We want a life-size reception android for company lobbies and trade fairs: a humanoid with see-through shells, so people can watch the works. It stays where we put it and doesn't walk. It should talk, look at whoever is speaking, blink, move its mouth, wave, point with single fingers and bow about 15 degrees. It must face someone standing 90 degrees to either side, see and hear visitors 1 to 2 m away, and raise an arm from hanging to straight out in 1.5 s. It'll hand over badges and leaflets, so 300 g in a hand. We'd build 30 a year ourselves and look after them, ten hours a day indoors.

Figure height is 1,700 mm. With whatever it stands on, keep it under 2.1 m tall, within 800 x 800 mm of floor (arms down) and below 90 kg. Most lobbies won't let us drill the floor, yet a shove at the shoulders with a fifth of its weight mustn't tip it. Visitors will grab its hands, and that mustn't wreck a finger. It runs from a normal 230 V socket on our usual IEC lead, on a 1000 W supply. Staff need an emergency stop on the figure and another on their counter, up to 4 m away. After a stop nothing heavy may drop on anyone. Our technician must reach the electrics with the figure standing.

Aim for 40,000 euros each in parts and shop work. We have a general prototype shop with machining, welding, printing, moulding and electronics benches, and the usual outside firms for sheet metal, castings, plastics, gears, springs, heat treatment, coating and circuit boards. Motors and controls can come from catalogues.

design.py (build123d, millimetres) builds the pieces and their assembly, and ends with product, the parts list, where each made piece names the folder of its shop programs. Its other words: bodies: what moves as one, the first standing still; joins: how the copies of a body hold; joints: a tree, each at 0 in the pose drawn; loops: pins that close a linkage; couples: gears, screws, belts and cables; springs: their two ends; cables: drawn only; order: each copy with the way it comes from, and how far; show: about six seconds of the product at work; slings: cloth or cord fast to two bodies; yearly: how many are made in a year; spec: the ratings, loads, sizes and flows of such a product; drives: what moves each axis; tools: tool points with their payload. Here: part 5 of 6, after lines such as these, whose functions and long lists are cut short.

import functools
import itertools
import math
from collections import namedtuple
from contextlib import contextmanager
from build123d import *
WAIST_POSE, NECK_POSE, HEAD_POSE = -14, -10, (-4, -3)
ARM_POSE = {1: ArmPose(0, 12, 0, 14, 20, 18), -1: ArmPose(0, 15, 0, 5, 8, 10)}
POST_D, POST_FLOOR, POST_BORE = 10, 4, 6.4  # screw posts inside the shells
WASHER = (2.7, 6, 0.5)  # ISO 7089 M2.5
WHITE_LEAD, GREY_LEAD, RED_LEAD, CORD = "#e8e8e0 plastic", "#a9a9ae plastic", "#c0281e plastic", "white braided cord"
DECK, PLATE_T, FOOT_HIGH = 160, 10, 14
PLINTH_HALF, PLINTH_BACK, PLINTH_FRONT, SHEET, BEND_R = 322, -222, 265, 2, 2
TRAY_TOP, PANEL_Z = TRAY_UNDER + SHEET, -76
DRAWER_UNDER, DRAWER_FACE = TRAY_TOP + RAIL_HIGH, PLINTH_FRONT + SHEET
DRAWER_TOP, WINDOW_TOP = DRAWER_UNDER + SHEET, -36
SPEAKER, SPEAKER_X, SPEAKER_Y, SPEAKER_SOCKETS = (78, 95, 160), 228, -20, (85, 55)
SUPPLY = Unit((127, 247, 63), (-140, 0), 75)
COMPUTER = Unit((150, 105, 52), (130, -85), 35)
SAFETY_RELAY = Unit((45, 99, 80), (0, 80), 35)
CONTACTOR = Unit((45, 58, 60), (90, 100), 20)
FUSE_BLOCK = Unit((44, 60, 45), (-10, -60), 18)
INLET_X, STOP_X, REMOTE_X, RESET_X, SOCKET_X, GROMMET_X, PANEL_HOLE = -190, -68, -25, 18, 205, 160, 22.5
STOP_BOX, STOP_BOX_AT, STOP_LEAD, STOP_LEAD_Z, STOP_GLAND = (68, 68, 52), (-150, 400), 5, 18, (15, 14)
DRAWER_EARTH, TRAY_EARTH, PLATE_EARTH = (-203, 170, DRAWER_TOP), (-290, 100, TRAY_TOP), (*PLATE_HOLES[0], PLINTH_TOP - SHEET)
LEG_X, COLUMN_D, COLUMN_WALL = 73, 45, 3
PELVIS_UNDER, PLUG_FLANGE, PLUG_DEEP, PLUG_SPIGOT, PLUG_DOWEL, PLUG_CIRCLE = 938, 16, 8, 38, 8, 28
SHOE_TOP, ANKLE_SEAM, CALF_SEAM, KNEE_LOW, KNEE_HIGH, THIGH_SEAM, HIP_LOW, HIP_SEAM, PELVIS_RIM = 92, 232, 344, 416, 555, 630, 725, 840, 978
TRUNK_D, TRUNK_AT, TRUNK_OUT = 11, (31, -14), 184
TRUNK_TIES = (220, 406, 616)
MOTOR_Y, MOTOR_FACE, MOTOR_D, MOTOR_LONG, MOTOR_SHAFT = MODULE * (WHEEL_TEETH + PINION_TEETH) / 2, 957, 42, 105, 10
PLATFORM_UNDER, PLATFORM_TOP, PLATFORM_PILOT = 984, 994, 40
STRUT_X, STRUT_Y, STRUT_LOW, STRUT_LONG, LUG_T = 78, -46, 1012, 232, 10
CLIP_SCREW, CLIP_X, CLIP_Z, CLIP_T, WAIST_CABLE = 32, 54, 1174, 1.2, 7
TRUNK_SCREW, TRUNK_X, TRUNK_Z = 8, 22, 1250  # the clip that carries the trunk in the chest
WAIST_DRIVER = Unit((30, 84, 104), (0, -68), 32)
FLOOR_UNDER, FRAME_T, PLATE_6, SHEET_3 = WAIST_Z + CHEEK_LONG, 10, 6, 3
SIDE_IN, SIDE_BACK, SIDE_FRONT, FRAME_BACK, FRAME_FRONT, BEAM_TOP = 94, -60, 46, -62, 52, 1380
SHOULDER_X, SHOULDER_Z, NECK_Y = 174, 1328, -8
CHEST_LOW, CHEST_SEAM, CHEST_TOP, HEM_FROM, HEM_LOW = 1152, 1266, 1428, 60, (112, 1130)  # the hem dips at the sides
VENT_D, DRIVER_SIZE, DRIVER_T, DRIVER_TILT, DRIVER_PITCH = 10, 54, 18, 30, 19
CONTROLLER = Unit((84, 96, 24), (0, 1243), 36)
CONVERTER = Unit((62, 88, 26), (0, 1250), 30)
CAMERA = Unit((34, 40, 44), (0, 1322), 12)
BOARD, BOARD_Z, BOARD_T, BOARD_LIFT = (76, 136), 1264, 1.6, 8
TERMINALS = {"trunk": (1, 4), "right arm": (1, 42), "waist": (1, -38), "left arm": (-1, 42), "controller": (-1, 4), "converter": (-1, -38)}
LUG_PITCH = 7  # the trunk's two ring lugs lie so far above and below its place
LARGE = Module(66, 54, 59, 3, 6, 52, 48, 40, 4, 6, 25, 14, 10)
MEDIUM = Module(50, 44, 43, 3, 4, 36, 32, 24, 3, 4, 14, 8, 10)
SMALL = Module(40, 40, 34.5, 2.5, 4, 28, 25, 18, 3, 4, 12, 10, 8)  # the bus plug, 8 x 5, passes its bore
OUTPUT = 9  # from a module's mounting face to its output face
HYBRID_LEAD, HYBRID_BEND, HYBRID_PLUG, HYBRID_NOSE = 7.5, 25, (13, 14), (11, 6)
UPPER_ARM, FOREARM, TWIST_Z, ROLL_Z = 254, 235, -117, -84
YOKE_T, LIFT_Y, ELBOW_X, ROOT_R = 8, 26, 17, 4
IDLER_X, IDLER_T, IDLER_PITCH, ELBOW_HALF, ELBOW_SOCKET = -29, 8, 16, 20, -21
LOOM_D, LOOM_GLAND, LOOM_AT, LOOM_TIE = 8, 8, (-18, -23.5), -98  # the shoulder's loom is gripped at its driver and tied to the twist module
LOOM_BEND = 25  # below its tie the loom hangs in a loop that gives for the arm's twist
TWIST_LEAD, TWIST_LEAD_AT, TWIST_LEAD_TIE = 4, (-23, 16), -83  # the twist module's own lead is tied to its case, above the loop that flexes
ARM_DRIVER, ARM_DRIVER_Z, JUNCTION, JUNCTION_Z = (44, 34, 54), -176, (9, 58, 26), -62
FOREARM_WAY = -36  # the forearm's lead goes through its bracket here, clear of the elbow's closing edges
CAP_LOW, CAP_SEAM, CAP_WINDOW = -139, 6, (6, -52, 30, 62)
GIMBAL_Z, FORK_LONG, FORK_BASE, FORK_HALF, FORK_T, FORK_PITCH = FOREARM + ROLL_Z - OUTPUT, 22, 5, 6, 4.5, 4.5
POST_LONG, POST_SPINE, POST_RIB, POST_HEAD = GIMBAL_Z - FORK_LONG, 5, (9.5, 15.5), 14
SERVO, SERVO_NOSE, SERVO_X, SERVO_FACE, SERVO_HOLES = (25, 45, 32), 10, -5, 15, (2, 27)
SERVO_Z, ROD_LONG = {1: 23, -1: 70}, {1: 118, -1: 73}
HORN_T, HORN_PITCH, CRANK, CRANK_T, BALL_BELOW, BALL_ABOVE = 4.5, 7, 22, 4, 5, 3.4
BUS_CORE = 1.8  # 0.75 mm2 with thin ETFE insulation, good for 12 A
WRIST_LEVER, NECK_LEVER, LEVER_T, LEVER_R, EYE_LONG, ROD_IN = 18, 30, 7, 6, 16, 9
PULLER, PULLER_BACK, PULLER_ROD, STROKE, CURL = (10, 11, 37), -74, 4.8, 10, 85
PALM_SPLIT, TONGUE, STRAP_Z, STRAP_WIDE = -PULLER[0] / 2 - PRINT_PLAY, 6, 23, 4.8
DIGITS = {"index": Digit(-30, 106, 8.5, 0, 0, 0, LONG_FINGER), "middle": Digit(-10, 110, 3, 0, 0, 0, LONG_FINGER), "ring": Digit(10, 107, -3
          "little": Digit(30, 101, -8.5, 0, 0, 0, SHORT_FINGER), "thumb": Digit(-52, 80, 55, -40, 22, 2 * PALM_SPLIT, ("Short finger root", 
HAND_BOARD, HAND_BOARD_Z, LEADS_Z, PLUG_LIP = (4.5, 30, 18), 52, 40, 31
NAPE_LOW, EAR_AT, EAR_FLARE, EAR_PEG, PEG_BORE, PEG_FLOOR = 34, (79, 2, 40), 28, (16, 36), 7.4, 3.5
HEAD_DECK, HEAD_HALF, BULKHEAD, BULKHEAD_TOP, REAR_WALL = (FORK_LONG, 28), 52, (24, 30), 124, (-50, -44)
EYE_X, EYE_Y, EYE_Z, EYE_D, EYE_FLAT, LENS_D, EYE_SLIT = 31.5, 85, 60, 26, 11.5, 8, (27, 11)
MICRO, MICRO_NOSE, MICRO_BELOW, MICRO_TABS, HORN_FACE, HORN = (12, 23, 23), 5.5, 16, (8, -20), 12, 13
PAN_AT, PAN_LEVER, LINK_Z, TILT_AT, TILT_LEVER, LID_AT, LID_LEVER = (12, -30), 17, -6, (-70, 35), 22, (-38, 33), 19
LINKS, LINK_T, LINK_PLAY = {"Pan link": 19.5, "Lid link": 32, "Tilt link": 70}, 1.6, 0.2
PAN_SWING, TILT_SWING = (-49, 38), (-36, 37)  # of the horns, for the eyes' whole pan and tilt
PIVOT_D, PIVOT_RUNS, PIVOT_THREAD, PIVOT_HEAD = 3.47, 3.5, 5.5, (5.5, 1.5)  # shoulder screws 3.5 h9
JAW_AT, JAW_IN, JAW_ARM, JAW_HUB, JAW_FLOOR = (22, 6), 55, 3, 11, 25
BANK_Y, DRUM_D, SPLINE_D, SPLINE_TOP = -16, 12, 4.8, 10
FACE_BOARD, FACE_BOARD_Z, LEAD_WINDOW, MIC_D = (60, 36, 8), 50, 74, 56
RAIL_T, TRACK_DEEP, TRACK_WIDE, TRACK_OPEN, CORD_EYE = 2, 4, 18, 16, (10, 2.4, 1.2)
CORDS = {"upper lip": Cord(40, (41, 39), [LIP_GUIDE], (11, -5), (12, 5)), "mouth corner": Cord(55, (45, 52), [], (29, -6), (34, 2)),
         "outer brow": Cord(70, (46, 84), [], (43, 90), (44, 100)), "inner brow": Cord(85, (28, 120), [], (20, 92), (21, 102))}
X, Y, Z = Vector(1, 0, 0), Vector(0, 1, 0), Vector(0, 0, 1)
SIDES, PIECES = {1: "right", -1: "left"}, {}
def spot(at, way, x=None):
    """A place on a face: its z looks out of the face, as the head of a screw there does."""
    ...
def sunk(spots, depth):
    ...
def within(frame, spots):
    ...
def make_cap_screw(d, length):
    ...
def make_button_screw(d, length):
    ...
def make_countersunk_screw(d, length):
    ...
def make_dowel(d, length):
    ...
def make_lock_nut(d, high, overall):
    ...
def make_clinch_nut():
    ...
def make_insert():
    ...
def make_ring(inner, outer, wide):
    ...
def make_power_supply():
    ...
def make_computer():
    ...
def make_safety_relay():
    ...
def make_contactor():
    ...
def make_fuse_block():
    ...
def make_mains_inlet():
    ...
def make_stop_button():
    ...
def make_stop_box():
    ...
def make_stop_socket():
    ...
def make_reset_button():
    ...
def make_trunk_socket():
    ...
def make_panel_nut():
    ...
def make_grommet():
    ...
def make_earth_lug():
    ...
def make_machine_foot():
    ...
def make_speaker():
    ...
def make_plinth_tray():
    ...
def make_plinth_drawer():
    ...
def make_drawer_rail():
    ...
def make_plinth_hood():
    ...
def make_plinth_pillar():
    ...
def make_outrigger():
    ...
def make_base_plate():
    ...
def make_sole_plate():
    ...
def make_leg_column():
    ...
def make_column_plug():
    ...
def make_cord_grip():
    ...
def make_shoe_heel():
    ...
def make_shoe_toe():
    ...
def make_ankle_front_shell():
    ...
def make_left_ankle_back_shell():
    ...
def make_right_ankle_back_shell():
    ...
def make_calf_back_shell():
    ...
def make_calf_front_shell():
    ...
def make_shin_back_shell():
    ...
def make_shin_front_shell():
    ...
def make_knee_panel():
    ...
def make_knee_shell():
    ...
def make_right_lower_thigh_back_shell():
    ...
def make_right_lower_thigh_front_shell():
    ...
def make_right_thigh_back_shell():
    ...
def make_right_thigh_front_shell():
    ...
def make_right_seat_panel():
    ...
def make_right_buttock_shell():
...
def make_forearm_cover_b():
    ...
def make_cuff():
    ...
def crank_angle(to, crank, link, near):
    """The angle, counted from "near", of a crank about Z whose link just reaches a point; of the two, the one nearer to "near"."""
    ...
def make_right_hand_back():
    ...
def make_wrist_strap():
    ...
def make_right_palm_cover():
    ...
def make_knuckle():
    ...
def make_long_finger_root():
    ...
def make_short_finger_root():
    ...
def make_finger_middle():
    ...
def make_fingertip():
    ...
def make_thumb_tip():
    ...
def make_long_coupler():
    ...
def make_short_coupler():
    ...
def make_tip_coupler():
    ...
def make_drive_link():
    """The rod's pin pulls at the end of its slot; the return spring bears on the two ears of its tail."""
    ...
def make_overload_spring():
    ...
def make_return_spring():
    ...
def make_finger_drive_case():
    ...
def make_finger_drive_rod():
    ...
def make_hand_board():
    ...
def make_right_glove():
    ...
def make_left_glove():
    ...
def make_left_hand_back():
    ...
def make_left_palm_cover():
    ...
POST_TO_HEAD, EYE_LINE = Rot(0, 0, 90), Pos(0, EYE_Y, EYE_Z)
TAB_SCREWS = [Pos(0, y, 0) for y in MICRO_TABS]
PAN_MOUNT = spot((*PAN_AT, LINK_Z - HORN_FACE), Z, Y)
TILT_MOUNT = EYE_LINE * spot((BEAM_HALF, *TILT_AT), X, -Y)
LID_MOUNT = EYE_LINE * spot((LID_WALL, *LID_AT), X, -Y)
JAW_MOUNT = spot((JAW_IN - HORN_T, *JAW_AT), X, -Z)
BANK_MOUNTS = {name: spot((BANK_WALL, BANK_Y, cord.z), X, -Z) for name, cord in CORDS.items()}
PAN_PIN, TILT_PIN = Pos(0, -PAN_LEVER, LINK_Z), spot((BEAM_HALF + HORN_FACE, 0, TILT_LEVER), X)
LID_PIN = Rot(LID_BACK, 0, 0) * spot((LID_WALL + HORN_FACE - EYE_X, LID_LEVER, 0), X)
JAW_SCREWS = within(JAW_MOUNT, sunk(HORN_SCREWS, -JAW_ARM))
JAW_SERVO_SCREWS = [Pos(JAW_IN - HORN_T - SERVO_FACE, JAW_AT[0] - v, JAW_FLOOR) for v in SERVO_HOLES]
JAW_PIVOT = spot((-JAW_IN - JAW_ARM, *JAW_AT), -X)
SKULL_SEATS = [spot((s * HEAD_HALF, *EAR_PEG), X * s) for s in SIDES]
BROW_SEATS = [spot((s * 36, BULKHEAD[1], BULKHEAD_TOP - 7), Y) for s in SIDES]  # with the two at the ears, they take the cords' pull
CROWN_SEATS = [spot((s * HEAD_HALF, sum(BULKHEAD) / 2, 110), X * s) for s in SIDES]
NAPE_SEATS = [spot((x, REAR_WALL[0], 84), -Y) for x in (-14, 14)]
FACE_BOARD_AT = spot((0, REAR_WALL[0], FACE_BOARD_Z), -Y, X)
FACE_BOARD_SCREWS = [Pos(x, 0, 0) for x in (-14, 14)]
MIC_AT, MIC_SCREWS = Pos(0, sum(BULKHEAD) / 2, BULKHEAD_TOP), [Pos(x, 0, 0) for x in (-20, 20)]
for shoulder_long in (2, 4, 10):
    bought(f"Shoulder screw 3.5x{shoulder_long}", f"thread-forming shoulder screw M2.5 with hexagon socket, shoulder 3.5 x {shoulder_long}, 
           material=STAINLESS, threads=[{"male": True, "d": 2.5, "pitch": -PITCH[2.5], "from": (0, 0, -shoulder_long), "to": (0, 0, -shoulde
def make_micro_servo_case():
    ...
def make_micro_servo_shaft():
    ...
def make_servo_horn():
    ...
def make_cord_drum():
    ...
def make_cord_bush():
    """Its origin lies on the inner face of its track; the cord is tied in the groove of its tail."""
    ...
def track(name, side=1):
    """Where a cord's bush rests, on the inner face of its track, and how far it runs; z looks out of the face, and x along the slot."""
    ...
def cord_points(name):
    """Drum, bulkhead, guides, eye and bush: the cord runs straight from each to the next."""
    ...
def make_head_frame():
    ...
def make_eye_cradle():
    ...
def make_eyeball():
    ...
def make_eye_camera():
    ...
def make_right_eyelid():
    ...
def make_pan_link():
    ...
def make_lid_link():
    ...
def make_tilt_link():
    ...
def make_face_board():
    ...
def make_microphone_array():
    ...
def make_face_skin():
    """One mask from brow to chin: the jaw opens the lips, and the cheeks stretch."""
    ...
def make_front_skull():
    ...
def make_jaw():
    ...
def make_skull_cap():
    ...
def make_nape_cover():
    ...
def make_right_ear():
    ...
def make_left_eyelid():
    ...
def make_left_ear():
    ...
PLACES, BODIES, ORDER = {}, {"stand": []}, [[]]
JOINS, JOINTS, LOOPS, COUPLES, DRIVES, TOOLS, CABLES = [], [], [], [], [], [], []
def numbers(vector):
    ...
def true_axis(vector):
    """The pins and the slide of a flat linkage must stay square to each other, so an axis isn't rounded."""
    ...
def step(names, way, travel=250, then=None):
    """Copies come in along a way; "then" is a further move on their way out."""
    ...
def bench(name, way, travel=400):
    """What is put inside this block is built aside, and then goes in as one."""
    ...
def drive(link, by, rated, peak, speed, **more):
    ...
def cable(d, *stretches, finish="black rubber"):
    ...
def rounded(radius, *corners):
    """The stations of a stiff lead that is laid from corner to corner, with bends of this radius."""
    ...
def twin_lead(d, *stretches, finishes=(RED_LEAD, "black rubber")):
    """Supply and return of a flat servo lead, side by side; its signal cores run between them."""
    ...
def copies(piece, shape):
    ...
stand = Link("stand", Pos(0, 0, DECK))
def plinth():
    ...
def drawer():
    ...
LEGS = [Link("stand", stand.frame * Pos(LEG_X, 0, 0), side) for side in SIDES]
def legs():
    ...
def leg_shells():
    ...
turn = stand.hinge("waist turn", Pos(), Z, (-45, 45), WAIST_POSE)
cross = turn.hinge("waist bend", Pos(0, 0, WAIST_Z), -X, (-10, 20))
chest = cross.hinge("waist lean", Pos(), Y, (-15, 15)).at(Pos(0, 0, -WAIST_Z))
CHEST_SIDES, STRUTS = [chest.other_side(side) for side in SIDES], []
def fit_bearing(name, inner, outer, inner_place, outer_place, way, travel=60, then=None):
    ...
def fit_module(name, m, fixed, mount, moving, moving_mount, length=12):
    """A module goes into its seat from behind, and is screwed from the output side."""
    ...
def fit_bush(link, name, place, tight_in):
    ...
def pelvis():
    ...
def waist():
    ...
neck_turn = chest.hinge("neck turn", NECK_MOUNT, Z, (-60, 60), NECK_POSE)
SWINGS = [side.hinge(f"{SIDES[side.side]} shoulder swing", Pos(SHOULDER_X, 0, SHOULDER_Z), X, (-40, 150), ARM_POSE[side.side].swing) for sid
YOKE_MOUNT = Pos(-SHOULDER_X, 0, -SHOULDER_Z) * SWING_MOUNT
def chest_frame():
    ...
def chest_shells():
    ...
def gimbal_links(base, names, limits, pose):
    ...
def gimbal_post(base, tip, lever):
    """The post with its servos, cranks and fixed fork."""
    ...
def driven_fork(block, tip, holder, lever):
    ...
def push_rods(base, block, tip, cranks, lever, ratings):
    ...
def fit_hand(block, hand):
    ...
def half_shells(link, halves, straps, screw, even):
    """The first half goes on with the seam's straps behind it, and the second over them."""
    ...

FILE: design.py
def fit_elbow_module(upper, elbow):
    """The idler bearing is pressed on first, while the case's mounting face can stand on a ring anvil: no force passes the gears."""
    ring, out = spot((IDLER_X, 0, 0), -X), elbow.way(-X)
    with bench(f"{elbow.name} module", out, 20):
        step(parts := [upper.copy("Elbow module case", ELBOW_MOUNT), elbow.copy("Elbow module output", ELBOW_MOUNT)], out)
        JOINS.append([fit_bearing("Elbow bearing", upper, elbow, ring, ring, out), parts[0], "press"])
    upper.screws("Button", MEDIUM.screw, 12, within(ELBOW_MOUNT, case_screws(MEDIUM, PLATE_6)))
    return parts


FORKS, ARMS = {}, []
Arm = namedtuple("Arm", "chest swing lift twist elbow post hand")


def arm(side, swing):
    name, pose = SIDES[side.side], ARM_POSE[side.side]
    lift = swing.hinge(f"{name} shoulder lift", Pos(), -Y, (0, 110), pose.lift)
    twist = lift.hinge(f"{name} arm twist", Pos(), Z, (-80, 80), pose.twist)
    elbow = twist.hinge(f"{name} elbow", Pos(0, 0, -UPPER_ARM), X, (-10, 130), pose.elbow)
    roll = elbow.hinge(f"{name} forearm twist", Pos(), Z, (-90, 90), pose.roll).at(ROLL_MOUNT * Pos(0, 0, OUTPUT))
    block, hand = gimbal_links(roll, (f"{name} wrist bend", f"{name} wrist tilt"), ((-50, 50), (-25, 25)), (pose.bend, 0))
    ARMS.append(Arm(side, swing, lift, twist, elbow, roll, hand))
    yoke = swing.fit("Shoulder yoke", X, even=Z)
    swing.screws("Cap", 4, 16, within(YOKE_MOUNT, output_screws(LARGE, OUTPUT + YOKE_T)))
    fit_bush(swing, "Large bush", YOKE_MOUNT * Pos(0, 0, OUTPUT + YOKE_T), yoke)
    drive(lift, fit_module("Shoulder module", LARGE, swing, LIFT_MOUNT, lift, LIFT_MOUNT), 15, 36, 90, brake=True)
    with bench(f"{name} arm", lift.way(Y)):
        lift.fit("Arm bracket", Z)
        drive(twist, module := fit_module("Twist module", MEDIUM, lift, TWIST_MOUNT, twist, TWIST_TURNED), 6, 14, 120)
        for grip, at, z in (("Loom grip", LOOM_AT, LOOM_TIE), ("Lead grip", TWIST_LEAD_AT, TWIST_LEAD_TIE)):
            ORDER[-1].append({"put": [tie := lift.copy(grip, spot((0, 0, z), Z, Z.cross(Vector(*at))))], "in_place": "tied"})
            JOINS.append([tie, module[0], "tie"])
        twist.fit("Elbow bracket", -Z, even=Y)
        twist.screws("Cap", 3, 12, within(TWIST_TURNED, output_screws(MEDIUM, OUTPUT + PLATE_6)))
        twist.fit("Arm driver", -X, even=Y)
        twist.screws("Button", 3, 12, sunk(ARM_DRIVER_SCREWS, -PLATE_6))
        drive(elbow, fit_elbow_module(twist.at(Pos(0, 0, -UPPER_ARM)), elbow), 6, 14, 120)
        with bench(f"{name} forearm", elbow.way(X)):
            fit_bush(elbow, "Small bush", FOREARM_BUSH, elbow.fit("Forearm bracket", Z, even=Y))
            drive(roll, fit_module("Small module", SMALL, elbow, ROLL_MOUNT, roll, POST_MOUNT), 1.5, 4, 180)
            junction = elbow.fit("Junction block", X, even=Y)
            elbow.screws("Button", 3, 14, sunk(JUNCTION_SCREWS, -JUNCTION[0]))
            JOINS.extend([elbow.fit("Terminal plug", X, seat, travel=30), junction, "press"] for seat in PLUG_SEATS)  # held by their contacts and latches
            cranks = gimbal_post(roll, hand, WRIST_LEVER)
            with bench(f"{name} hand", roll.way(Z)):
                fit_hand(block, hand)
            push_rods(roll, block, hand, cranks, WRIST_LEVER, ((1.2, 2.4, 180), (1.2, 2.4, 180)))
        elbow.screws("Button", 3, 12, within(ELBOW_MOUNT, output_screws(MEDIUM, OUTPUT + PLATE_6)))
        elbow.fit("Idler plate", -X, even=Y)
        elbow.screws("Button", 3, 16, sunk(IDLER_SCREWS, -IDLER_T))
        roll.shell("Cuff", -X, CUFF_SEATS, "Tapping", 2.2, 9.5, even=Y)
        half_shells(roll, {s: (f"Forearm cover {'AB'[s != side.side]}", SLEEVE_SEATS[s]) for s in SIDES}, SLEEVE_STRAPS, ("Tapping", 2.2, 9.5), Y)
    lift.screws("Button", 4, 12, within(LIFT_MOUNT, output_screws(LARGE, OUTPUT + PLATE_6)))
    half_shells(lift, {way: (lift.handed(f"cap {half}"), CAP_SEATS[half]) for way, half in ((-1, "back"), (1, "front"))}, CAP_STRAPS, ("Button", 3, 8), X)
    TOOLS.append({"on": f"{hand.handed('hand back')}-1", "at": numbers(hand.point(-25, 0, 90)), "payload_kg": 0.3})


def fit_micro(base, mount, output, horn="Servo horn"):
    step(parts := [base.copy("Micro servo case", mount), output.copy("Micro servo shaft")], base.at(mount).way(Z), 24)
    base.screws("Tapping", 2.2, 6.5, within(mount, sunk(TAB_SCREWS, -2)))
    JOINS.append([output.fit(horn, Z, travel=10), parts[1], "press"])
    output.screws("Button", 2.5, 6, [Pos(0, 0, HORN_FACE)])
    return parts


def face_servo(base, mount, driven, pin, link, limits, rating):
    """A servo whose horn will reach the pin with this link."""
    pose = crank_angle(driven.at(pin).seen_from(base.at(mount), 0, 0, 0), HORN, LINKS[link], 0 if link == "Pan link" else 90)
    horn = base.hinge(f"{driven.name} horn", mount * Rot(0, 0, pose - (90 if link == "Pan link" else 0)), Z, limits)
    drive(driven, fit_micro(base, mount, horn), *rating)
    return horn, driven, pin, link


def pivot(link, long, seat):
    """A shoulder screw, tightened on this seat."""
    link.at(seat).fit(f"Shoulder screw 3.5x{long}", Z, Pos(0, 0, long), travel=long + PIVOT_THREAD + 6)


def couple_up(horn, driven, pin, piece):
    tip = Pos(0, HORN, HORN_FACE)
    link = horn.joint(f"{driven.name} link", "hinge", tip, Z, spot(tip.position, Z, driven.at(pin).seen_from(horn, 0, 0, 0) - tip.position), [-90, 90])
    link.fit(piece, X if piece == "Tilt link" else Z, even=Y, travel=90 if piece == "Tilt link" else 10)
    pivot(horn, 2, tip)
    pivot(driven, 2, pin)
    LOOPS.append({"between": [link.name, driven.name], "at": numbers(driven.at(pin).point(0, 0, 1.2)), "axis": true_axis(horn.way(Z))})


def fit_eyes(head, frame):
    cradle = head.hinge("eye tilt", EYE_LINE, X, (-20, 20))
    tilt = face_servo(head, TILT_MOUNT, cradle, TILT_PIN, "Tilt link", TILT_SWING, (0.2, 0.35, 300))
    eyes, lids = [], []
    for s, name in SIDES.items():
        lid = head.other_side(s).hinge(f"{name} eyelid", EYE_LINE * Pos(EYE_X, 0, 0), -X, (0, 45))
        lids.append(face_servo(head.other_side(s), LID_MOUNT, lid, LID_PIN, "Lid link", (0, 66), (0.2, 0.3, 500)))
    with bench("eyes", head.way(-Z), 80):
        cradle.fit("Eye cradle", Z)
        for s, name in SIDES.items():
            eye = cradle.other_side(s).hinge(f"{name} eye pan", Pos(EYE_X, 0, 0), Z, (-30, 30))
            eyes.append((eye, eye.fit("Eyeball", Z, travel=40)))
            pivot(eye, 10, spot((0, 0, -EYE_FLAT), -Z))
            couple_up(*face_servo(cradle.other_side(s), PAN_MOUNT, eye, PAN_PIN, "Pan link", PAN_SWING, (0.15, 0.3, 300)))
    for _, lid, _, _ in lids:
        lid.fit(lid.handed("eyelid"), Vector(0, 0.3, 1), travel=40)
    head.at(EYE_LINE).dowel(2, 36, spot((18, 0, 0), X), frame, "Knurled pin", "middle")
    for linkage in (tilt, *lids):
        couple_up(*linkage)
    for eye, eyeball in eyes:
        JOINS.append([eye.fit("Eye camera", Y, spot((0, 0, 0), Y), travel=40), eyeball, "glue"])
    return [(cradle.other_side(eye.side), eye) for eye, _ in eyes]


neck = neck_turn.at(Pos(0, 0, OUTPUT))
neck_block, neck_tip = gimbal_links(neck, ("neck nod", "neck tilt"), ((-25, 25), (-20, 20)), HEAD_POSE)
head = neck_tip.at(POST_TO_HEAD)
EYES = []


def on_washers(link, length, seats):
    PIECES["Washer M2.5"] = {"bought": "ISO7089 M2.5"}
    step([link.copy("Washer M2.5", s) for s in seats], link.at(seats[0]).way(Z), 12)
    link.screws("Button", 2.5, length, sunk(seats, -WASHER[2]))


def taut(points):
    """The stations of a cord that runs straight from point to point, and turns only at them."""
    ways = [(b - a).normalized() for a, b in zip(points, points[1:])]
    stops = [(*p, way) for a, b, way in zip(points, points[1:], ways) for p in (a + way * 2, b - way * 2)]
    return [(*points[0], ways[0]), *stops[1:-1], (*points[-1], ways[-1])]


def fit_head():
    frame = head.fit("Head frame", Z)
    driven_fork(neck_block, neck_tip, frame, NECK_LEVER)
    for s, side in SIDES.items():
        for name, mount in BANK_MOUNTS.items():
            half = head.other_side(s)
            drum = half.hinge(f"{side} {name}", mount, Z, (0, 90))
            drive(drum, fit_micro(half, mount, drum, "Cord drum"), 0.15, 0.25, 300)
            cable(0.6, half.via(*taut(cord_points(name))), finish=CORD)
    EYES.extend(fit_eyes(head, frame))
    for piece, place, screws in (("Face board", FACE_BOARD_AT, FACE_BOARD_SCREWS), ("Microphone array", MIC_AT, MIC_SCREWS)):
        head.at(place).fit(piece, Z)
        head.screws("Tapping", 2.2, 6.5, within(place, sunk(screws, -BOARD_T)))

def fit_jaw():
    """Its servo goes in once the neck's gimbal is pinned."""
    jaw = head.hinge("jaw", Pos(0, *JAW_AT), -X, (0, 20)).at(Pos(0, -JAW_AT[0], -JAW_AT[1]))
    step(servo := [head.copy("Bus servo case", JAW_MOUNT), jaw.copy("Bus servo horn", JAW_MOUNT)], head.way(X), 60)
    on_washers(head, 12, JAW_SERVO_SCREWS)
    drive(jaw, servo, 1.5, 2, 200)  # its current limit keeps the peak below the servo's own
    step([bone := jaw.copy("Jaw")], head.way(-Z), 25, head.way(Y) * 150)
    on_washers(jaw, 6, JAW_SCREWS)
    pivot(head, 4, JAW_PIVOT * Pos(0, 0, -JAW_ARM - 0.3))
    return bone


def neck_and_head():
    cranks = gimbal_post(neck, neck_tip, NECK_LEVER)
    with bench("head", Z):
        fit_head()
    push_rods(neck, neck_block, neck_tip, cranks, NECK_LEVER, ((3, 6, 90), (3, 6, 90)))
    jaw = fit_jaw()
    with bench("face", head.way(Y)):
        skull = head.fit("Front skull", Y)
        bushes = []
        for seat in (head.at(track(name, s)[0]) for name in CORDS for s in SIDES):
            bushes.append(seat.copy("Cord bush"))
            step(bushes[-1:], seat.way(-X), TRACK_OPEN, seat.way(Z) * 60)
        skin = head.fit("Face skin", Y)
        JOINS.extend([[skin, skull, "snap"], [skin, jaw, "snap"], *([bush, skin, "snap"] for bush in bushes)])
    head.screws("Tapping", 2.2, 13, [seat * Pos(0, 0, BULKHEAD[0] - BULKHEAD[1]) * Rot(180, 0, 0) for seat in BROW_SEATS])
    head.shell("Skull cap", Z, CROWN_SEATS, "Tapping", 2.2, 9.5)
    head.shell("Nape cover", -Y, NAPE_SEATS, "Tapping", 2.2, 9.5)
    for s in SIDES:
        half = head.other_side(s)
        half.fit(half.handed("ear"), X, travel=40)
    head.screws("Tapping", 2.2, 13, sunk(SKULL_SEATS, -POST_FLOOR - PEG_FLOOR))  # each holds an ear and the front skull


# ---- Wiring


def on_unit(unit, x, y, z, way):
    """A terminal of a unit in the plinth, by fractions of its half width, half length and height."""
    wide, long, high = unit.size
    return unit.at[0] + x * wide / 2, unit.at[1] + y * long / 2, DRAWER_TOP + z * high, way


def plinth_wiring():
    inlet, brown, blue, earth = DRAWER_FACE - 30, "#6b4226 plastic", "#2050b0 plastic", "#7ab030 plastic"
    lug = lambda at, y, way: (at[0] + 15, at[1] + y, at[2] + 3, way)
    for x, terminal, finish in ((-6, -0.6, brown), (6, -0.4, blue)):
        cable(2.5, stand.via((INLET_X + x, inlet, PANEL_Z + 12, -Y), on_unit(SUPPLY, terminal, 1, 0.6, -Y)), finish=finish)
    cable(2.5, stand.via((INLET_X, inlet, PANEL_Z - 14, -Y), lug(DRAWER_EARTH, 2, -X)), finish=earth)
    cable(2.5, stand.via(lug(DRAWER_EARTH, -2, X), on_unit(SUPPLY, -0.6, 1, 0.25, -Y)), finish=earth)
    # This earth wire lies in a long loop, so that it stays on while the drawer is out
    cable(2.5, stand.via(lug(DRAWER_EARTH, 0, X), (-190, 152, -98, -X), (-216, 110, -102, -Y), (-222, -70, -102, -Y), (-242, -100, -110, -X), (-258, -60, -130, Y), (-256, 80, -131, Y),
                         lug(TRAY_EARTH, -1.5, -X)), finish=earth)
    cable(2.5, stand.via(lug(TRAY_EARTH, 1.5, X), (-262, 102, -100, Z), (-235, 98, -20, X), (PLATE_EARTH[0] - 15, PLATE_EARTH[1], PLATE_EARTH[2] - 3, X)), finish=earth)
    cable(4.5, stand.via(on_unit(SUPPLY, 1, -0.35, 0.4, X), on_unit(FUSE_BLOCK, -1, 0.55, 0.55, X)), finish=RED_LEAD)
    cable(4.5, stand.via(on_unit(FUSE_BLOCK, 1, 0.55, 0.55, X), (48, -8, DRAWER_TOP + 22, (1, 2, 0)), on_unit(CONTACTOR, -0.4, -1, 0.3, Y)), finish=RED_LEAD)
    cable(4.5, stand.via(on_unit(SUPPLY, 0.4, 1, 0.3, Y), (-20, 165, DRAWER_TOP + 8, X), on_unit(CONTACTOR, -0.4, 1, 0.3, -Y)))
    for k, finish in enumerate((RED_LEAD, "black rubber")):
        cable(4.5, stand.via(on_unit(CONTACTOR, 1, 0.8 * k - 0.4, 0.7, X), (SOCKET_X + 4 - 8 * k, DRAWER_FACE - 22, PANEL_Z + 3, Y)), finish=finish)
    cable(5, stand.via(on_unit(SUPPLY, 1, -0.55, 0.5, X), on_unit(FUSE_BLOCK, -1, -0.3, 0.6, X)))
    cable(4, stand.via(on_unit(FUSE_BLOCK, 0, 1, 0.6, Y), on_unit(SAFETY_RELAY, 0, -1, 0.5, Y)))
    cable(4, stand.via(on_unit(FUSE_BLOCK, 1, -0.3, 0.6, X), on_unit(COMPUTER, -1, 0, 0.5, X)))
    cable(4, stand.via((STOP_X - 4, DRAWER_FACE - 42, PANEL_Z, -Y), on_unit(SAFETY_RELAY, -0.6, 1, 0.7, -Y)))
    cable(4, stand.via((STOP_X + 4, DRAWER_FACE - 42, PANEL_Z, -Y), ((STOP_X + REMOTE_X) / 2, DRAWER_FACE - 60, PANEL_Z, X), (REMOTE_X - 4, DRAWER_FACE - 22, PANEL_Z, Y)))
    cable(4, stand.via((REMOTE_X + 4, DRAWER_FACE - 22, PANEL_Z, -Y), on_unit(SAFETY_RELAY, 0, 1, 0.7, -Y)))
    x, y = STOP_BOX_AT
    cable(STOP_LEAD, stand.via((REMOTE_X, DRAWER_FACE + 26, PANEL_Z, Y), (REMOTE_X + 25, y - 40, 2.6 - DECK, Y), (REMOTE_X - 10, y + 5, 2.6 - DECK, -X),
                               *((x + v, y, STOP_LEAD_Z - DECK, -X) for v in (STOP_BOX[0] / 2 + STOP_GLAND[1], 10))))
    cable(4, stand.via((RESET_X, DRAWER_FACE - 36, PANEL_Z, -Y), on_unit(SAFETY_RELAY, 0.5, 1, 0.7, -Y)))
    cable(4, stand.via(on_unit(SAFETY_RELAY, 1, 0.2, 0.5, X), on_unit(CONTACTOR, -1, 0, 0.6, X)))
    cable(5, stand.via(on_unit(COMPUTER, 0.8, 1, 0.5, Y), (SOCKET_X, DRAWER_FACE - 22, PANEL_Z - 5, Y)), finish=GREY_LEAD)
    back, (upper, lower), beside = SPEAKER_Y - SPEAKER[1] / 2 + 3, SPEAKER_SOCKETS, PLINTH_HALF + 8
    cable(4, stand.via(on_unit(COMPUTER, 0.3, 1, 0.3, Y), (GROMMET_X - 8, 150, DRAWER_TOP + 10, Y), *((GROMMET_X, DRAWER_FACE + v, PANEL_Z, Y) for v in (-10, 8)), (215, 296, 3 - DECK, (3, -1, 0)), (300, 272, 3 - DECK, (2, -1, 0)),
                       *((beside, y, 3 - DECK, -Y) for y in (230, -80)), (beside + 6, -160, -70, Z), (PLINTH_HALF - 10, -150, 16, (-2, 1, 1)), (250, -115, 56, (-1, 1, 1)), (SPEAKER_X, back, upper, Y)))
    cable(4, stand.via((SPEAKER_X, back, lower, -Y), (160, -130, 2.2, (-3, -1, 0)), (50, -168, 2.2, -X), (-100, -135, 6, (-6, 2, 1)), (-195, -100, 60, (-1, 0, 1)), (-SPEAKER_X, back, upper, Y)))


def terminal(name, inward=False):
    side, height = TERMINALS[name]
    return side * (BOARD[0] / 2 - 3), FRAME_BACK - SHEET_3 - BOARD_LIFT - BOARD_T - 6, BOARD_Z + height, X * (-side if inward else side)


def body_wiring():
    x, y, held = LEG_X + TRUNK_AT[0], TRUNK_AT[1], FRAME_FRONT - CLIP_T - TRUNK_D / 2
    cable(TRUNK_D, stand.via((SOCKET_X, DRAWER_FACE + 30, PANEL_Z, Y), (285, 378, -112, (3, 0, -1)), *((PLINTH_HALF + 30, v, 7 - DECK, -Y) for v in (270, -220)),
                             (305, -318, -112, (-2, 0, 1)), (256, -270, -30, (-1, 2, 3)), (226, -190, 14, (-2, 5, 1)), (186, -110, 46, (-2, 4, 2)),
                             (150, -40, 105, (-1, 1, 2)), (x + 12, y - 3, TRUNK_OUT - 12, (-1, 0, 2)), *((x, y, z, Z) for z in (*TRUNK_TIES, HIP_LOW)),
                             (LEG_X + 4, -36, 820, (-1, 0, 1)), (30, -22, 858, (-3, 2, 3)), (0, 0, PELVIS_UNDER - 12, Z)),
          turn.via((0, 0, PLATFORM_TOP + 10, Z)), cross.via((0, 0, 0, Z)),
          chest.via((0, 0, FLOOR_MID, Z), *((TRUNK_X, held, TRUNK_Z + v, Z) for v in (-7, 10))))
    x, y, z, way = terminal("trunk", True)
    for s, finish in zip(SIDES, (RED_LEAD, "black rubber")):  # the trunk's cores part above its clip
        cable(4.5, chest.via((TRUNK_X - 2.3 * s, held - 1.5, TRUNK_Z + 10, Z), (TRUNK_X + 5 - 2.3 * s, 22, TRUNK_Z + 31 + 3 * s, (1, -3, 0)), (60, -52, z + s * LUG_PITCH, -Y), (x, y, z + s * LUG_PITCH, way)), finish=finish)
    cable(4.5, chest.via((TRUNK_X + 1, held + 2.6, TRUNK_Z + 10, Z), (46, 44, TRUNK_Z + 36, X), (63, 60, TRUNK_Z + 36, Y), (CONTROLLER.size[0] / 2, FRAME_FRONT + SHEET_3 + 20, TRUNK_Z + 36, -X)), finish=GREY_LEAD)
    half, back, top = WAIST_DRIVER.size[1] / 2, WAIST_DRIVER.at[1], PLATFORM_TOP + WAIST_DRIVER.size[2]
    for side, shift in ((1, 0), (-1, 8)):  # power to the right, bus to the left
        x, y, z, way = terminal("waist")
        clip = [(CLIP_X, FRAME_BACK - SHEET_3 - CLIP_T - WAIST_CABLE / 2, CLIP_Z + v, -Z) for v in (8, -8)]
        cable(WAIST_CABLE, chest.other_side(side).via((x, y, z - shift, way), *clip),  # below its clip it hangs in a loop that gives for bend and lean
              turn.other_side(side).via((78, -84, 1120, (2, -1, -2)), (101, -99, 1072, -Z), (76, -87, 1034, (-5, 2, -2)), (half, back - 9, top - 68, -X)))
    cable(5, turn.via((0, back + WAIST_DRIVER.size[0] / 2, PLATFORM_TOP + 26, Y), (8.5, -2, PLATFORM_TOP, -Z)),
          stand.via((8.5, 2, PELVIS_UNDER - 4, -Z), (6, 18, 890, (0, 1, -1)), (0, MOTOR_Y - MOTOR_D / 2, MOTOR_FACE - 83, Y)))
    for strut in STRUTS:
        foot, finish = turn.other_side(strut.side), WHITE_LEAD if strut.side > 0 else "black rubber"
        cable(6, foot.via((half, back, top - 22, X), (STRUT_X + 6, -84, 1062, (2, 0, -1))), strut.via((36, 0, 42, Y), (17, 38, 62, -X)), finish=finish)
        cable(4, foot.via((half, back, top - 82, X), (STRUT_X - 6, -92, 1016, (4, -1, 0)), (STRUT_X + 30, -78, 1036, (1, 2, 1))), strut.via((32, 14, 22, Y), (18, 38, 28, -X)), finish=finish)
    front, middle, high = FRAME_FRONT + SHEET_3 + CONTROLLER.size[2] / 2, FRAME_BACK + CONVERTER.size[2] / 2, CONTROLLER.at[1] + CONTROLLER.size[1] / 2
    edge, lid = CONTROLLER.size[0] / 2, CONVERTER.at[1] + CONVERTER.size[1] / 2
    cable(5, chest.via(terminal("converter"), (-54, -65, 1224, Y), (-CONVERTER.size[0] / 2, middle, 1222, X)))
    cable(5, chest.via(terminal("controller"), (-54, -60, 1268, Y), (-64, 44, 1258, Y), (-edge, front, 1256, X)))
    cable(4, chest.via((-15, FRAME_BACK + CONVERTER.size[2], 1225, Y), (-60, 44, 1222, Y), (-edge, front, 1220, X)))
    cable(3, chest.via((32, front, high, Z), (CAMERA.size[0] / 2, front, CAMERA.at[1], -X)))
    cable(4, chest.via((edge, front, 1240, X), (58, 48, 1246, -Y), (20, 12, 1280, (-1, -1, 2)), (0.3 * SMALL.d, NECK_Y, BEAM_TOP - PLATE_6 - SMALL.long + 3, Z)))
    board = REAR_WALL[0] - FACE_BOARD[2], FACE_BOARD_Z - FACE_BOARD[1] / 2 + 5
    for side, shift, finish, start in ((1, 3, GREY_LEAD, [(2, middle, lid, Z), (12, -52, 1330, (1, 0, 1))]), (1, -3, GREY_LEAD, [(edge, front, 1275, X), (56, 46, 1278, -Y), (34, -24, 1296, (0, -1, 1))]),
                                       (-1, 0, "black rubber", [(edge, front, 1275, X), (56, 46, 1278, -Y), (34, -24, 1296, (0, -1, 1))])):
        x, y, z = NECK_WAYS[0].position
        cable(4.5, chest.other_side(side).via(*start, (x + shift, y, z - 10, Z), (x + shift, y, z + 3, Z), (39, -20 - 1.5 * shift, CHEST_TOP, Z),
                                              (62 + shift, -52, 1462, (1, -3, 3)), (54 + shift, -90, 1502, (-1, 0, 2))),  # a bow that gives for turn and nod
              head.other_side(side).via((24 - 2 * shift, -68, 14, (-1, -1, 3)), (17 - 2 * shift, *board, (0, 1, 1))), finish=finish)


def post_wiring(fixed, mount, post, beyond):
    """From a small module's second socket through its hollow shaft to the two servos of the post, and on across the gimbal."""
    back, y, socket = -SMALL.long, SERVO[2] - SERVO_FACE - 3, {s: z + 27 for s, z in SERVO_Z.items()}
    twin_lead(BUS_CORE, fixed.at(mount).via((0, -0.3 * SMALL.d, back + 3, -Z), (0, -0.15 * SMALL.d, back - 8, Y), (0, 0, back, Z)),
          post.via((0, 0, 1, Z), (0, -8, 8.5, -Y), (0, -17, 8.5, -Y), (SERVO_X, -27, 30, Z), (SERVO_X - 3, -y, socket[1], Y)))
    twin_lead(BUS_CORE, post.via((SERVO_X + 2, -y, socket[1], -Y), (0, -21, 43, (1, 0, -2)), (13, -18, 36, (2, 1, 0)), (19, 0, 46, (0, 1, 1)), (13, 17, 72, (-1, 1, 4)), (6, 21, 90, (-1, 0, 1)),
                            (SERVO_X + 4, y, socket[-1], -Y)))
    twin_lead(BUS_CORE, post.via((SERVO_X - 4, y, socket[-1], Y), (2, 24, 99, X), (19, 15, 88, (0, -1, -2)), (19, 4, 70, -Y), (19, -5, 92, Z),
                                 (20, 0, POST_LONG, Z), (21, 0, GIMBAL_Z, Z)), beyond)  # the hairpin feeds the gimbal's bend


def arm_wiring(limb):
    side, plug = limb.chest, FOREARM_FACE + PLATE_6 + 14
    edge = lambda u, v, way: side.at(DRIVER_AT * Rot(0, 0, DRIVER_TILT)).via((u * DRIVER_SIZE / 2, v * DRIVER_SIZE / 2, DRIVER_T / 2, way))
    rear, wide, low = SIDE_IN - LARGE.long, ARM_DRIVER[1] / 2, ARM_DRIVER_Z - ARM_DRIVER[2] / 2
    cable(6, chest.via(terminal(f"{SIDES[side.side]} arm")), edge(-1, -0.1, X))
    port = lambda v, out: (DRIVER_AT * Rot(0, 0, DRIVER_TILT) * Pos(-DRIVER_SIZE / 2 - out, v * DRIVER_SIZE / 2, DRIVER_T / 2)).position
    swing_plug, lift_plug = ((mount * HYBRID_SOCKET * Pos(0, 0, HYBRID_PLUG[1])).position for mount in (SWING_MOUNT, LIFT_MOUNT))
    cable(HYBRID_LEAD, side.via(*rounded(HYBRID_BEND, port(-0.7, 0), port(-0.7, 17), (swing_plug.X, -46, swing_plug.Z - HYBRID_BEND), swing_plug - Z * HYBRID_BEND, swing_plug)))
    # The lift module's lead runs straight along the swing's axis into its plug: the swing only twists it, and no cap comes near it
    behind = rear - HYBRID_BEND
    cable(HYBRID_LEAD, side.via(*rounded(HYBRID_BEND, port(0.4, 0), port(0.4, 11), (behind, -38, SHOULDER_Z - 8), (behind, 0, SHOULDER_Z), (rear, 0, SHOULDER_Z))), limb.swing.via((*lift_plug, X)))
    # The loom loops over the shoulder for the swing and the lift, and again behind the arm for the twist
    loom_end = Vector(-4, -wide, ARM_DRIVER_Z - 22)
    cable(LOOM_D, edge(1 + 2 * LOOM_GLAND / DRIVER_SIZE, 0, X), side.via((150, -76, 1368, (1, -1, 4)), (178, -80, 1398, (6, 1, 1))),
          limb.lift.via((38, -66, 38, (-1, 1, -3)), (0, -52, 18, (-4, 1, -1)), (-27, -37, -20, (0, 1, -4)), (-20, -28, -56, -Z), *((*LOOM_AT, LOOM_TIE + v, -Z) for v in (6, 0)), (-21, -28, TWIST_Z - PLATE_6, (1, -2, -12)), (-14, -32, CAP_LOW, (8, -4, -9))),
          limb.twist.via(*rounded(LOOM_BEND, (-3, -46, -151), (7, -72, -161), (4, -49, -203), loom_end - Y * LOOM_D, loom_end)))
    inlet = Vector(0, -0.3 * MEDIUM.d, TWIST_Z + MEDIUM.long - 3)
    arch = inlet + Z * 15
    cable(TWIST_LEAD, limb.twist.via((-20, wide, ARM_DRIVER_Z - 22, Y), (-22, 37, -193, (0, 3, 2)), (-24, 48, -174, Z)),  # a wide loop gives for the twist
          limb.lift.via((-25, 24, -123, (0, -1, 2)), (*TWIST_LEAD_AT, TWIST_LEAD_TIE - 2, Z), *rounded(13, (*TWIST_LEAD_AT, TWIST_LEAD_TIE + 6), (*TWIST_LEAD_AT, arch.Z), arch, inlet)))
    cable(4, limb.twist.via((ELBOW_SOCKET, 0, low, -Z), (ELBOW_SOCKET, 0, MEDIUM.d / 2 - 3 - UPPER_ARM, -Z)))
    cable(7, limb.twist.via((-16, -wide, low + 6, -Y), (-14, -58, 12 - UPPER_ARM, -Z)), limb.elbow.via((8, -58, -44, (1, 0, -1)), (plug + 14, -40, JUNCTION_Z, Y), (plug, -19, JUNCTION_Z, -X)))
    bend, level, socket = 13, FOREARM_WAY + 2, Vector(0, -0.3 * SMALL.d, ROLL_Z + SMALL.long - 3)  # all of this lead moves with the forearm
    cable(4, limb.elbow.via(*rounded(bend, (plug, 19, JUNCTION_Z), (plug + bend, 19, JUNCTION_Z), (plug + bend, 0, level), (FOREARM_FACE - 2, 0, level), socket + Z * bend, socket)))
    over = HAND_BOARD[0] / 2 - PALM_SPLIT
    post_wiring(limb.elbow, ROLL_MOUNT, limb.post, limb.hand.via((19, 0, FORK_LONG - 4, (-3, 0, 8)), (over, 0, HAND_BOARD_Z, (-3, 0, 8))))
    for digit, y, end in zip(DIGITS.values(), (-13, -7, 7, 13, 0), (-18, -7, 7, 18, 0)):
        twin_lead(0.6, limb.hand.via((over, y, HAND_BOARD_Z, -Z), (digit.layer + PULLER[0] / 2, end, LEADS_Z + 4, -X)))


def head_wiring():
    board, row = REAR_WALL[0] - FACE_BOARD[2], FACE_BOARD_Z + FACE_BOARD[1] / 2 - 5
    ribbon = WHITE_LEAD, GREY_LEAD
    header = lambda x, z=row: ((x, board - 5, z + 6, -Z), (x, board, z, Y))
    window = lambda x, rise=0: ((x, REAR_WALL[0] + 3, LEAD_WINDOW + rise, -Y), *header(x))
    for (cradle, eye) in EYES:
        half = head.other_side(eye.side)
        for k, cord in enumerate(CORDS.values()):
            x = 8 + 2.4 * k
            twin_lead(0.9, half.via((x, BANK_Y + MICRO_NOSE - MICRO[1], cord.z, -Y), *window(x)), finishes=ribbon)
        twin_lead(0.9, half.via((14, EYE_Y + LID_AT[0], EYE_Z + LID_AT[1] + MICRO[1] - MICRO_NOSE, Z), (13, BULKHEAD[0], BULKHEAD_TOP - 8, -Y), (23, -40, 102, (0, -2, -1)), *header(23)), finishes=ribbon)
        bight = (30, 38, 32, X), (38, 35, 43, Z), (29, 35, 55, -X)  # the pan servo's lead pays this out as the eyes tilt
        twin_lead(0.9, cradle.via((22, PAN_AT[1] - MICRO[0] / 2, -28, -Y)), half.via(*bight, (20, BULKHEAD[0], EYE_Z - 2, -Y), (4, -8, 66, -Y), *window(4.5, -2)), finishes=ribbon)
        twin_lead(0.9, eye.via((0, -8, 0, -Y)), half.via((26, 50, EYE_Z + 6, -Y), (22, BULKHEAD[0], EYE_Z + 4, -Y), (2, -8, 72, -Y), *window(2, 2)))
    twin_lead(0.9, head.via((-9, EYE_Y + TILT_AT[0], EYE_Z + TILT_AT[1] + MICRO[1] - MICRO_NOSE, Z), (-8, -4, 116, -Y), (-19, -44, 104, (0, -2, -1)), *header(-20)), finishes=ribbon)
    cable(3, head.via((0, sum(BULKHEAD) / 2 - MIC_D / 2, BULKHEAD_TOP + 1, -Y), (8, -44, 110, (0, -1, -1)), (21, board - 8, 92, -Z), (20, board, row, (0, 1, -1))), finish=WHITE_LEAD)


plinth()
legs()
drawer()
pelvis()
leg_shells()
waist()
chest_frame()
for chest_side, shoulder in zip(CHEST_SIDES, SWINGS):
    arm(chest_side, shoulder)
neck_and_head()
chest_shells()
plinth_wiring()
body_wiring()
post_wiring(chest, NECK_MOUNT, neck, head.via((3, -19, 13, (1, 1, 0)), (JAW_IN - HORN_T - SERVO[2] + 3, JAW_AT[0] - 27, JAW_AT[1] + 5, X)))
head_wiring()
for one_arm in ARMS:
    arm_wiring(one_arm)

if __name__ == "__main__":
    assembly = Compound(children=[
        *copies("Power supply", make_power_supply()),  # Power supply
        *copies("Computer", make_computer()),  # Computer
        *copies("Safety relay", make_safety_relay()),  # Safety relay
        *copies("Contactor", make_contactor()),  # Contactor
        *copies("Fuse block", make_fuse_block()),  # Fuse block
        *copies("Mains inlet", make_mains_inlet()),  # Mains inlet
        *copies("Stop button", make_stop_button()),  # Stop button
        *copies("Stop box", make_stop_box()),  # Stop box
        *copies("Stop socket", make_stop_socket()),  # Stop socket
        *copies("Reset button", make_reset_button()),  # Reset button
        *copies("Trunk socket", make_trunk_socket()),  # Trunk socket
        *copies("Panel nut", make_panel_nut()),  # Panel nut
        *copies("Grommet", make_grommet()),  # Grommet
        *copies("Earth lug", make_earth_lug()),  # Earth lug
        *copies("Machine foot", make_machine_foot()),  # Machine foot
        *copies("Speaker", make_speaker()),  # Speaker
        *copies("Plinth tray", make_plinth_tray()),  # Plinth tray
        *copies("Plinth drawer", make_plinth_drawer()),  # Plinth drawer
        *copies("Drawer rail", make_drawer_rail()),  # Drawer rail
        *copies("Plinth hood", make_plinth_hood()),  # Plinth hood
        *copies("Plinth pillar", make_plinth_pillar()),  # Plinth pillar
        *copies("Outrigger", make_outrigger()),  # Outrigger
        *copies("Base plate", make_base_plate()),  # Base plate
        *copies("Sole plate", make_sole_plate()),  # Sole plate
        *copies("Leg column", make_leg_column()),  # Leg column
        *copies("Column plug", make_column_plug()),  # Column plug
        *copies("Cord grip", make_cord_grip()),  # Cord grip
        *copies("Shoe heel", make_shoe_heel()),  # Shoe heel
        *copies("Shoe toe", make_shoe_toe()),  # Shoe toe
        *copies("Ankle front shell", make_ankle_front_shell()),  # Ankle front shell
        *copies("Left ankle back shell", make_left_ankle_back_shell()),  # Left ankle back shell
        *copies("Right ankle back shell", make_right_ankle_back_shell()),  # Right ankle back shell
        *copies("Calf back shell", make_calf_back_shell()),  # Calf back shell
        *copies("Calf front shell", make_calf_front_shell()),  # Calf front shell
        *copies("Shin back shell", make_shin_back_shell()),  # Shin back shell
        *copies("Shin front shell", make_shin_front_shell()),  # Shin front shell
        *copies("Knee panel", make_knee_panel()),  # Knee panel
        *copies("Knee shell", make_knee_shell()),  # Knee shell
        *copies("Right lower thigh back shell", make_right_lower_thigh_back_shell()),  # Right lower thigh back shell
        *copies("Right lower thigh front shell", make_right_lower_thigh_front_shell()),  # Right lower thigh front shell
        *copies("Right thigh back shell", make_right_thigh_back_shell()),  # Right thigh back shell
        *copies("Right thigh front shell", make_right_thigh_front_shell()),  # Right thigh front shell
        *copies("Right seat panel", make_right_seat_panel()),  # Right seat panel
        *copies("Right buttock shell", make_right_buttock_shell()),  # Right buttock shell
        *copies("Right lower hip shell", make_right_lower_hip_shell()),  # Right lower hip shell
        *copies("Right upper hip shell", make_right_upper_hip_shell()),  # Right upper hip shell
        *copies("Right groin shell", make_right_groin_shell()),  # Right groin shell
        *copies("Right belly shell", make_right_belly_shell()),  # Right belly shell
        *copies("Sacrum panel", make_sacrum_panel()),  # Sacrum panel
        *copies("Left lower thigh back shell", make_left_lower_thigh_back_shell()),  # Left lower thigh back shell
        *copies("Left lower thigh front shell", make_left_lower_thigh_front_shell()),  # Left lower thigh front shell
        *copies("Left thigh back shell", make_left_thigh_back_shell()),  # Left thigh back shell
        *copies("Left thigh front shell", make_left_thigh_front_shell()),  # Left thigh front shell
        *copies("Left seat panel", make_left_seat_panel()),  # Left seat panel
        *copies("Left buttock shell", make_left_buttock_shell()),  # Left buttock shell
        *copies("Left lower hip shell", make_left_lower_hip_shell()),  # Left lower hip shell
        *copies("Left upper hip shell", make_left_upper_hip_shell()),  # Left upper hip shell
        *copies("Left groin shell", make_left_groin_shell()),  # Left groin shell
        *copies("Left belly shell", make_left_belly_shell()),  # Left belly shell
        *copies("Shoulder module case", make_shoulder_module_case()),  # Shoulder module case
        *copies("Hybrid plug", make_hybrid_plug()),  # Hybrid plug
        *copies("Shoulder module output", make_shoulder_module_output()),  # Shoulder module output
        *copies("Twist module case", make_twist_module_case()),  # Twist module case
        *copies("Twist module output", make_twist_module_output()),  # Twist module output
        *copies("Elbow module case", make_elbow_module_case()),  # Elbow module case
        *copies("Elbow module output", make_elbow_module_output()),  # Elbow module output
        *copies("Small module case", make_small_module_case()),  # Small module case
        *copies("Small module output", make_small_module_output()),  # Small module output
        *copies("Waist bearing inner ring", make_ring(*WAIST_BEARING["inner"])),  # Waist bearing inner ring
        *copies("Waist bearing outer ring", make_ring(*WAIST_BEARING["outer"])),  # Waist bearing outer ring
        *copies("Cross bearing inner ring", make_ring(*CROSS_BEARING["inner"])),  # Cross bearing inner ring
        *copies("Cross bearing outer ring", make_ring(*CROSS_BEARING["outer"])),  # Cross bearing outer ring
        *copies("Pelvis plate", make_pelvis_plate()),  # Pelvis plate
        *copies("Outer clamp ring", make_outer_clamp_ring()),  # Outer clamp ring
        *copies("Inner clamp ring", make_inner_clamp_ring()),  # Inner clamp ring
        *copies("Gear guard", make_gear_guard()),  # Gear guard
        *copies("Cable bush", make_cable_bush()),  # Cable bush
        *copies("Large bush", make_large_bush()),  # Large bush
        *copies("Small bush", make_small_bush()),  # Small bush
        *copies("Cable clip", make_cable_clip()),  # Cable clip
        *copies("Trunk clip", make_trunk_clip()),  # Trunk clip
        *copies("Waist spindle", make_waist_spindle()),  # Waist spindle
        *copies("Waist pinion", make_waist_pinion()),  # Waist pinion
        *copies("Waist motor case", make_waist_motor_case()),  # Waist motor case
        *copies("Waist motor shaft", make_waist_motor_shaft()),  # Waist motor shaft
        *copies("Waist platform", make_waist_platform()),  # Waist platform
        *copies("Waist cheek", make_waist_cheek()),  # Waist cheek
        *copies("Waist cross", make_waist_cross()),  # Waist cross
        *copies("Trunnion", make_trunnion()),  # Trunnion
        *copies("Strut lug", make_strut_lug()),  # Strut lug
        *copies("Strut case", make_strut_case()),  # Strut case
        *copies("Strut rod", make_strut_rod()),  # Strut rod
        *copies("Strut ball", make_strut_ball()),  # Strut ball
        *copies("Strut spacer", make_strut_spacer()),  # Strut spacer
        *copies("Waist driver", make_waist_driver()),  # Waist driver
        *copies("Chest floor", make_chest_floor()),  # Chest floor
        *copies("Chest side", make_chest_side()),  # Chest side
        *copies("Shoulder beam", make_shoulder_beam()),  # Shoulder beam
        *copies("Spine plate", make_spine_plate()),  # Spine plate
        *copies("Front plate", make_front_plate()),  # Front plate
        *copies("Motion controller", make_motion_controller()),  # Motion controller
        *copies("Converter", make_converter()),  # Converter
        *copies("Chest camera", make_chest_camera()),  # Chest camera
        *copies("Shoulder driver", make_shoulder_driver()),  # Shoulder driver
        *copies("Board spacer", make_board_spacer()),  # Board spacer
        *copies("Distribution board", make_distribution_board()),  # Distribution board
        *copies("Right lower back shell", make_right_lower_back_shell()),  # Right lower back shell

        *copies("Right upper back shell", make_right_upper_back_shell()),  # Right upper back shell
        *copies("Right lower breast shell", make_right_lower_breast_shell()),  # Right lower breast shell
        *copies("Right upper breast shell", make_right_upper_breast_shell()),  # Right upper breast shell
        *copies("Spine cover", make_spine_cover()),  # Spine cover
        *copies("Breast cover", make_breast_cover()),  # Breast cover
        *copies("Left lower back shell", make_left_lower_back_shell()),  # Left lower back shell
        *copies("Left upper back shell", make_left_upper_back_shell()),  # Left upper back shell
        *copies("Left lower breast shell", make_left_lower_breast_shell()),  # Left lower breast shell
        *copies("Left upper breast shell", make_left_upper_breast_shell()),  # Left upper breast shell
        *copies("Elbow bearing inner ring", make_ring(*ELBOW_BEARING["inner"])),  # Elbow bearing inner ring
        *copies("Elbow bearing outer ring", make_ring(*ELBOW_BEARING["outer"])),  # Elbow bearing outer ring
        *copies("Shoulder yoke", make_shoulder_yoke()),  # Shoulder yoke
        *copies("Arm bracket", make_arm_bracket()),  # Arm bracket
        *copies("Elbow bracket", make_elbow_bracket()),  # Elbow bracket
        *copies("Forearm bracket", make_forearm_bracket()),  # Forearm bracket
        *copies("Idler plate", make_idler_plate()),  # Idler plate
        *copies("Arm driver", make_arm_driver()),  # Arm driver
        *copies("Loom grip", make_loom_grip()),  # Loom grip
        *copies("Lead grip", make_lead_grip()),  # Lead grip
        *copies("Junction block", make_junction_block()),  # Junction block
        *copies("Terminal plug", make_terminal_plug()),  # Terminal plug
        *copies("Seam strap", make_seam_strap()),  # Seam strap
        *copies("Right cap back", make_right_cap_back()),  # Right cap back
        *copies("Right cap front", make_right_cap_front()),  # Right cap front
        *copies("Left cap back", make_left_cap_back()),  # Left cap back
        *copies("Left cap front", make_left_cap_front()),  # Left cap front
        *copies("Post foot", make_post_foot()),  # Post foot
        *copies("Gimbal post", make_gimbal_post()),  # Gimbal post
        *copies("Bus servo case", make_bus_servo_case()),  # Bus servo case
        *copies("Bus servo horn", make_bus_servo_horn()),  # Bus servo horn
        *copies("Servo crank", make_servo_crank()),  # Servo crank
        *copies("Rod end", make_rod_end()),  # Rod end
        *copies("Rod end ball", make_rod_end_ball()),  # Rod end ball
        *copies("Gimbal fork", make_gimbal_fork()),  # Gimbal fork
        *copies("Gimbal block", make_gimbal_block()),  # Gimbal block
        *copies("Lever bush", make_lever_bush()),  # Lever bush
        *copies("Forearm cover A", make_forearm_cover_a()),  # Forearm cover A
        *copies("Forearm cover B", make_forearm_cover_b()),  # Forearm cover B
        *copies("Cuff", make_cuff()),  # Cuff
        *copies("Right glove", make_right_glove()),  # Right glove
        *copies("Left glove", make_left_glove()),  # Left glove
        *copies("Right hand back", make_right_hand_back()),  # Right hand back
        *copies("Wrist strap", make_wrist_strap()),  # Wrist strap
        *copies("Right palm cover", make_right_palm_cover()),  # Right palm cover
        *copies("Knuckle", make_knuckle()),  # Knuckle
        *copies("Long finger root", make_long_finger_root()),  # Long finger root
        *copies("Short finger root", make_short_finger_root()),  # Short finger root
        *copies("Finger middle", make_finger_middle()),  # Finger middle
        *copies("Fingertip", make_fingertip()),  # Fingertip
        *copies("Thumb tip", make_thumb_tip()),  # Thumb tip
        *copies("Long coupler", make_long_coupler()),  # Long coupler
        *copies("Short coupler", make_short_coupler()),  # Short coupler
        *copies("Tip coupler", make_tip_coupler()),  # Tip coupler
        *copies("Drive link", make_drive_link()),  # Drive link
        *copies("Overload spring", make_overload_spring()),  # Overload spring
        *copies("Return spring", make_return_spring()),  # Return spring
        *copies("Finger drive case", make_finger_drive_case()),  # Finger drive case
        *copies("Finger drive rod", make_finger_drive_rod()),  # Finger drive rod
        *copies("Hand board", make_hand_board()),  # Hand board
        *copies("Left hand back", make_left_hand_back()),  # Left hand back
        *copies("Left palm cover", make_left_palm_cover()),  # Left palm cover
        *copies("Micro servo case", make_micro_servo_case()),  # Micro servo case
        *copies("Micro servo shaft", make_micro_servo_shaft()),  # Micro servo shaft
        *copies("Servo horn", make_servo_horn()),  # Servo horn
        *copies("Cord drum", make_cord_drum()),  # Cord drum
        *copies("Cord bush", make_cord_bush()),  # Cord bush
        *copies("Head frame", make_head_frame()),  # Head frame
        *copies("Eye cradle", make_eye_cradle()),  # Eye cradle
        *copies("Eyeball", make_eyeball()),  # Eyeball
        *copies("Eye camera", make_eye_camera()),  # Eye camera
        *copies("Right eyelid", make_right_eyelid()),  # Right eyelid
        *copies("Pan link", make_pan_link()),  # Pan link
        *copies("Lid link", make_lid_link()),  # Lid link
        *copies("Tilt link", make_tilt_link()),  # Tilt link
        *copies("Face board", make_face_board()),  # Face board
        *copies("Microphone array", make_microphone_array()),  # Microphone array
        *copies("Face skin", make_face_skin()),  # Face skin
        *copies("Front skull", make_front_skull()),  # Front skull
        *copies("Jaw", make_jaw()),  # Jaw
        *copies("Skull cap", make_skull_cap()),  # Skull cap
        *copies("Nape cover", make_nape_cover()),  # Nape cover
        *copies("Right ear", make_right_ear()),  # Right ear
        *copies("Left eyelid", make_left_eyelid()),  # Left eyelid
        *copies("Left ear", make_left_ear()),  # Left ear
        *copies("Button screw M2.5x6", make_button_screw(2.5, 6)),  # Button screw M2.5x6
        *copies("Button screw M2.5x8", make_button_screw(2.5, 8)),  # Button screw M2.5x8
        *copies("Button screw M2.5x10", make_button_screw(2.5, 10)),  # Button screw M2.5x10
        *copies("Button screw M2.5x12", make_button_screw(2.5, 12)),  # Button screw M2.5x12
        *copies("Button screw M3x5", make_button_screw(3, 5)),  # Button screw M3x5
        *copies("Button screw M3x6", make_button_screw(3, 6)),  # Button screw M3x6
        *copies("Button screw M3x8", make_button_screw(3, 8)),  # Button screw M3x8
        *copies("Button screw M3x10", make_button_screw(3, 10)),  # Button screw M3x10
        *copies("Button screw M3x12", make_button_screw(3, 12)),  # Button screw M3x12
        *copies("Button screw M3x14", make_button_screw(3, 14)),  # Button screw M3x14
        *copies("Button screw M3x16", make_button_screw(3, 16)),  # Button screw M3x16
        *copies("Button screw M3x25", make_button_screw(3, 25)),  # Button screw M3x25
        *copies("Button screw M4x8", make_button_screw(4, 8)),  # Button screw M4x8
        *copies("Button screw M4x10", make_button_screw(4, 10)),  # Button screw M4x10
        *copies("Button screw M4x12", make_button_screw(4, 12)),  # Button screw M4x12
        *copies("Button screw M4x16", make_button_screw(4, 16)),  # Button screw M4x16
        *copies("Cap screw M3x8", make_cap_screw(3, 8)),  # Cap screw M3x8
        *copies("Cap screw M3x12", make_cap_screw(3, 12)),  # Cap screw M3x12
        *copies("Cap screw M4x10", make_cap_screw(4, 10)),  # Cap screw M4x10
        *copies("Cap screw M4x12", make_cap_screw(4, 12)),  # Cap screw M4x12
        *copies("Cap screw M4x16", make_cap_screw(4, 16)),  # Cap screw M4x16
        *copies("Cap screw M5x16", make_cap_screw(5, 16)),  # Cap screw M5x16
        *copies("Cap screw M5x30", make_cap_screw(5, 30)),  # Cap screw M5x30
        *copies("Cap screw M6x40", make_cap_screw(6, 40)),  # Cap screw M6x40
        *copies("Cap screw M6x60", make_cap_screw(6, 60)),  # Cap screw M6x60
        *copies("Clinch nut M4", make_clinch_nut()),  # Clinch nut M4
        *copies("Countersunk screw M8x20", make_countersunk_screw(8, 20)),  # Countersunk screw M8x20
        *copies("Countersunk screw M10x30", make_countersunk_screw(10, 30)),  # Countersunk screw M10x30
        *copies("Dowel 3x10", make_dowel(3, 10)),  # Dowel 3x10
        *copies("Dowel 8x20", make_dowel(8, 20)),  # Dowel 8x20
        *copies("Insert M3x6", make_insert()),  # Insert M3x6
        *copies("Knurled pin 2x4", make_dowel(2, 4)),  # Knurled pin 2x4
        *copies("Knurled pin 2x6", make_dowel(2, 6)),  # Knurled pin 2x6
        *copies("Knurled pin 2x10", make_dowel(2, 10)),  # Knurled pin 2x10
        *copies("Knurled pin 2x12", make_dowel(2, 12)),  # Knurled pin 2x12
        *copies("Knurled pin 2x36", make_dowel(2, 36)),  # Knurled pin 2x36
        *copies("Lock nut M3", make_lock_nut(3, 2.4, 4)),  # Lock nut M3
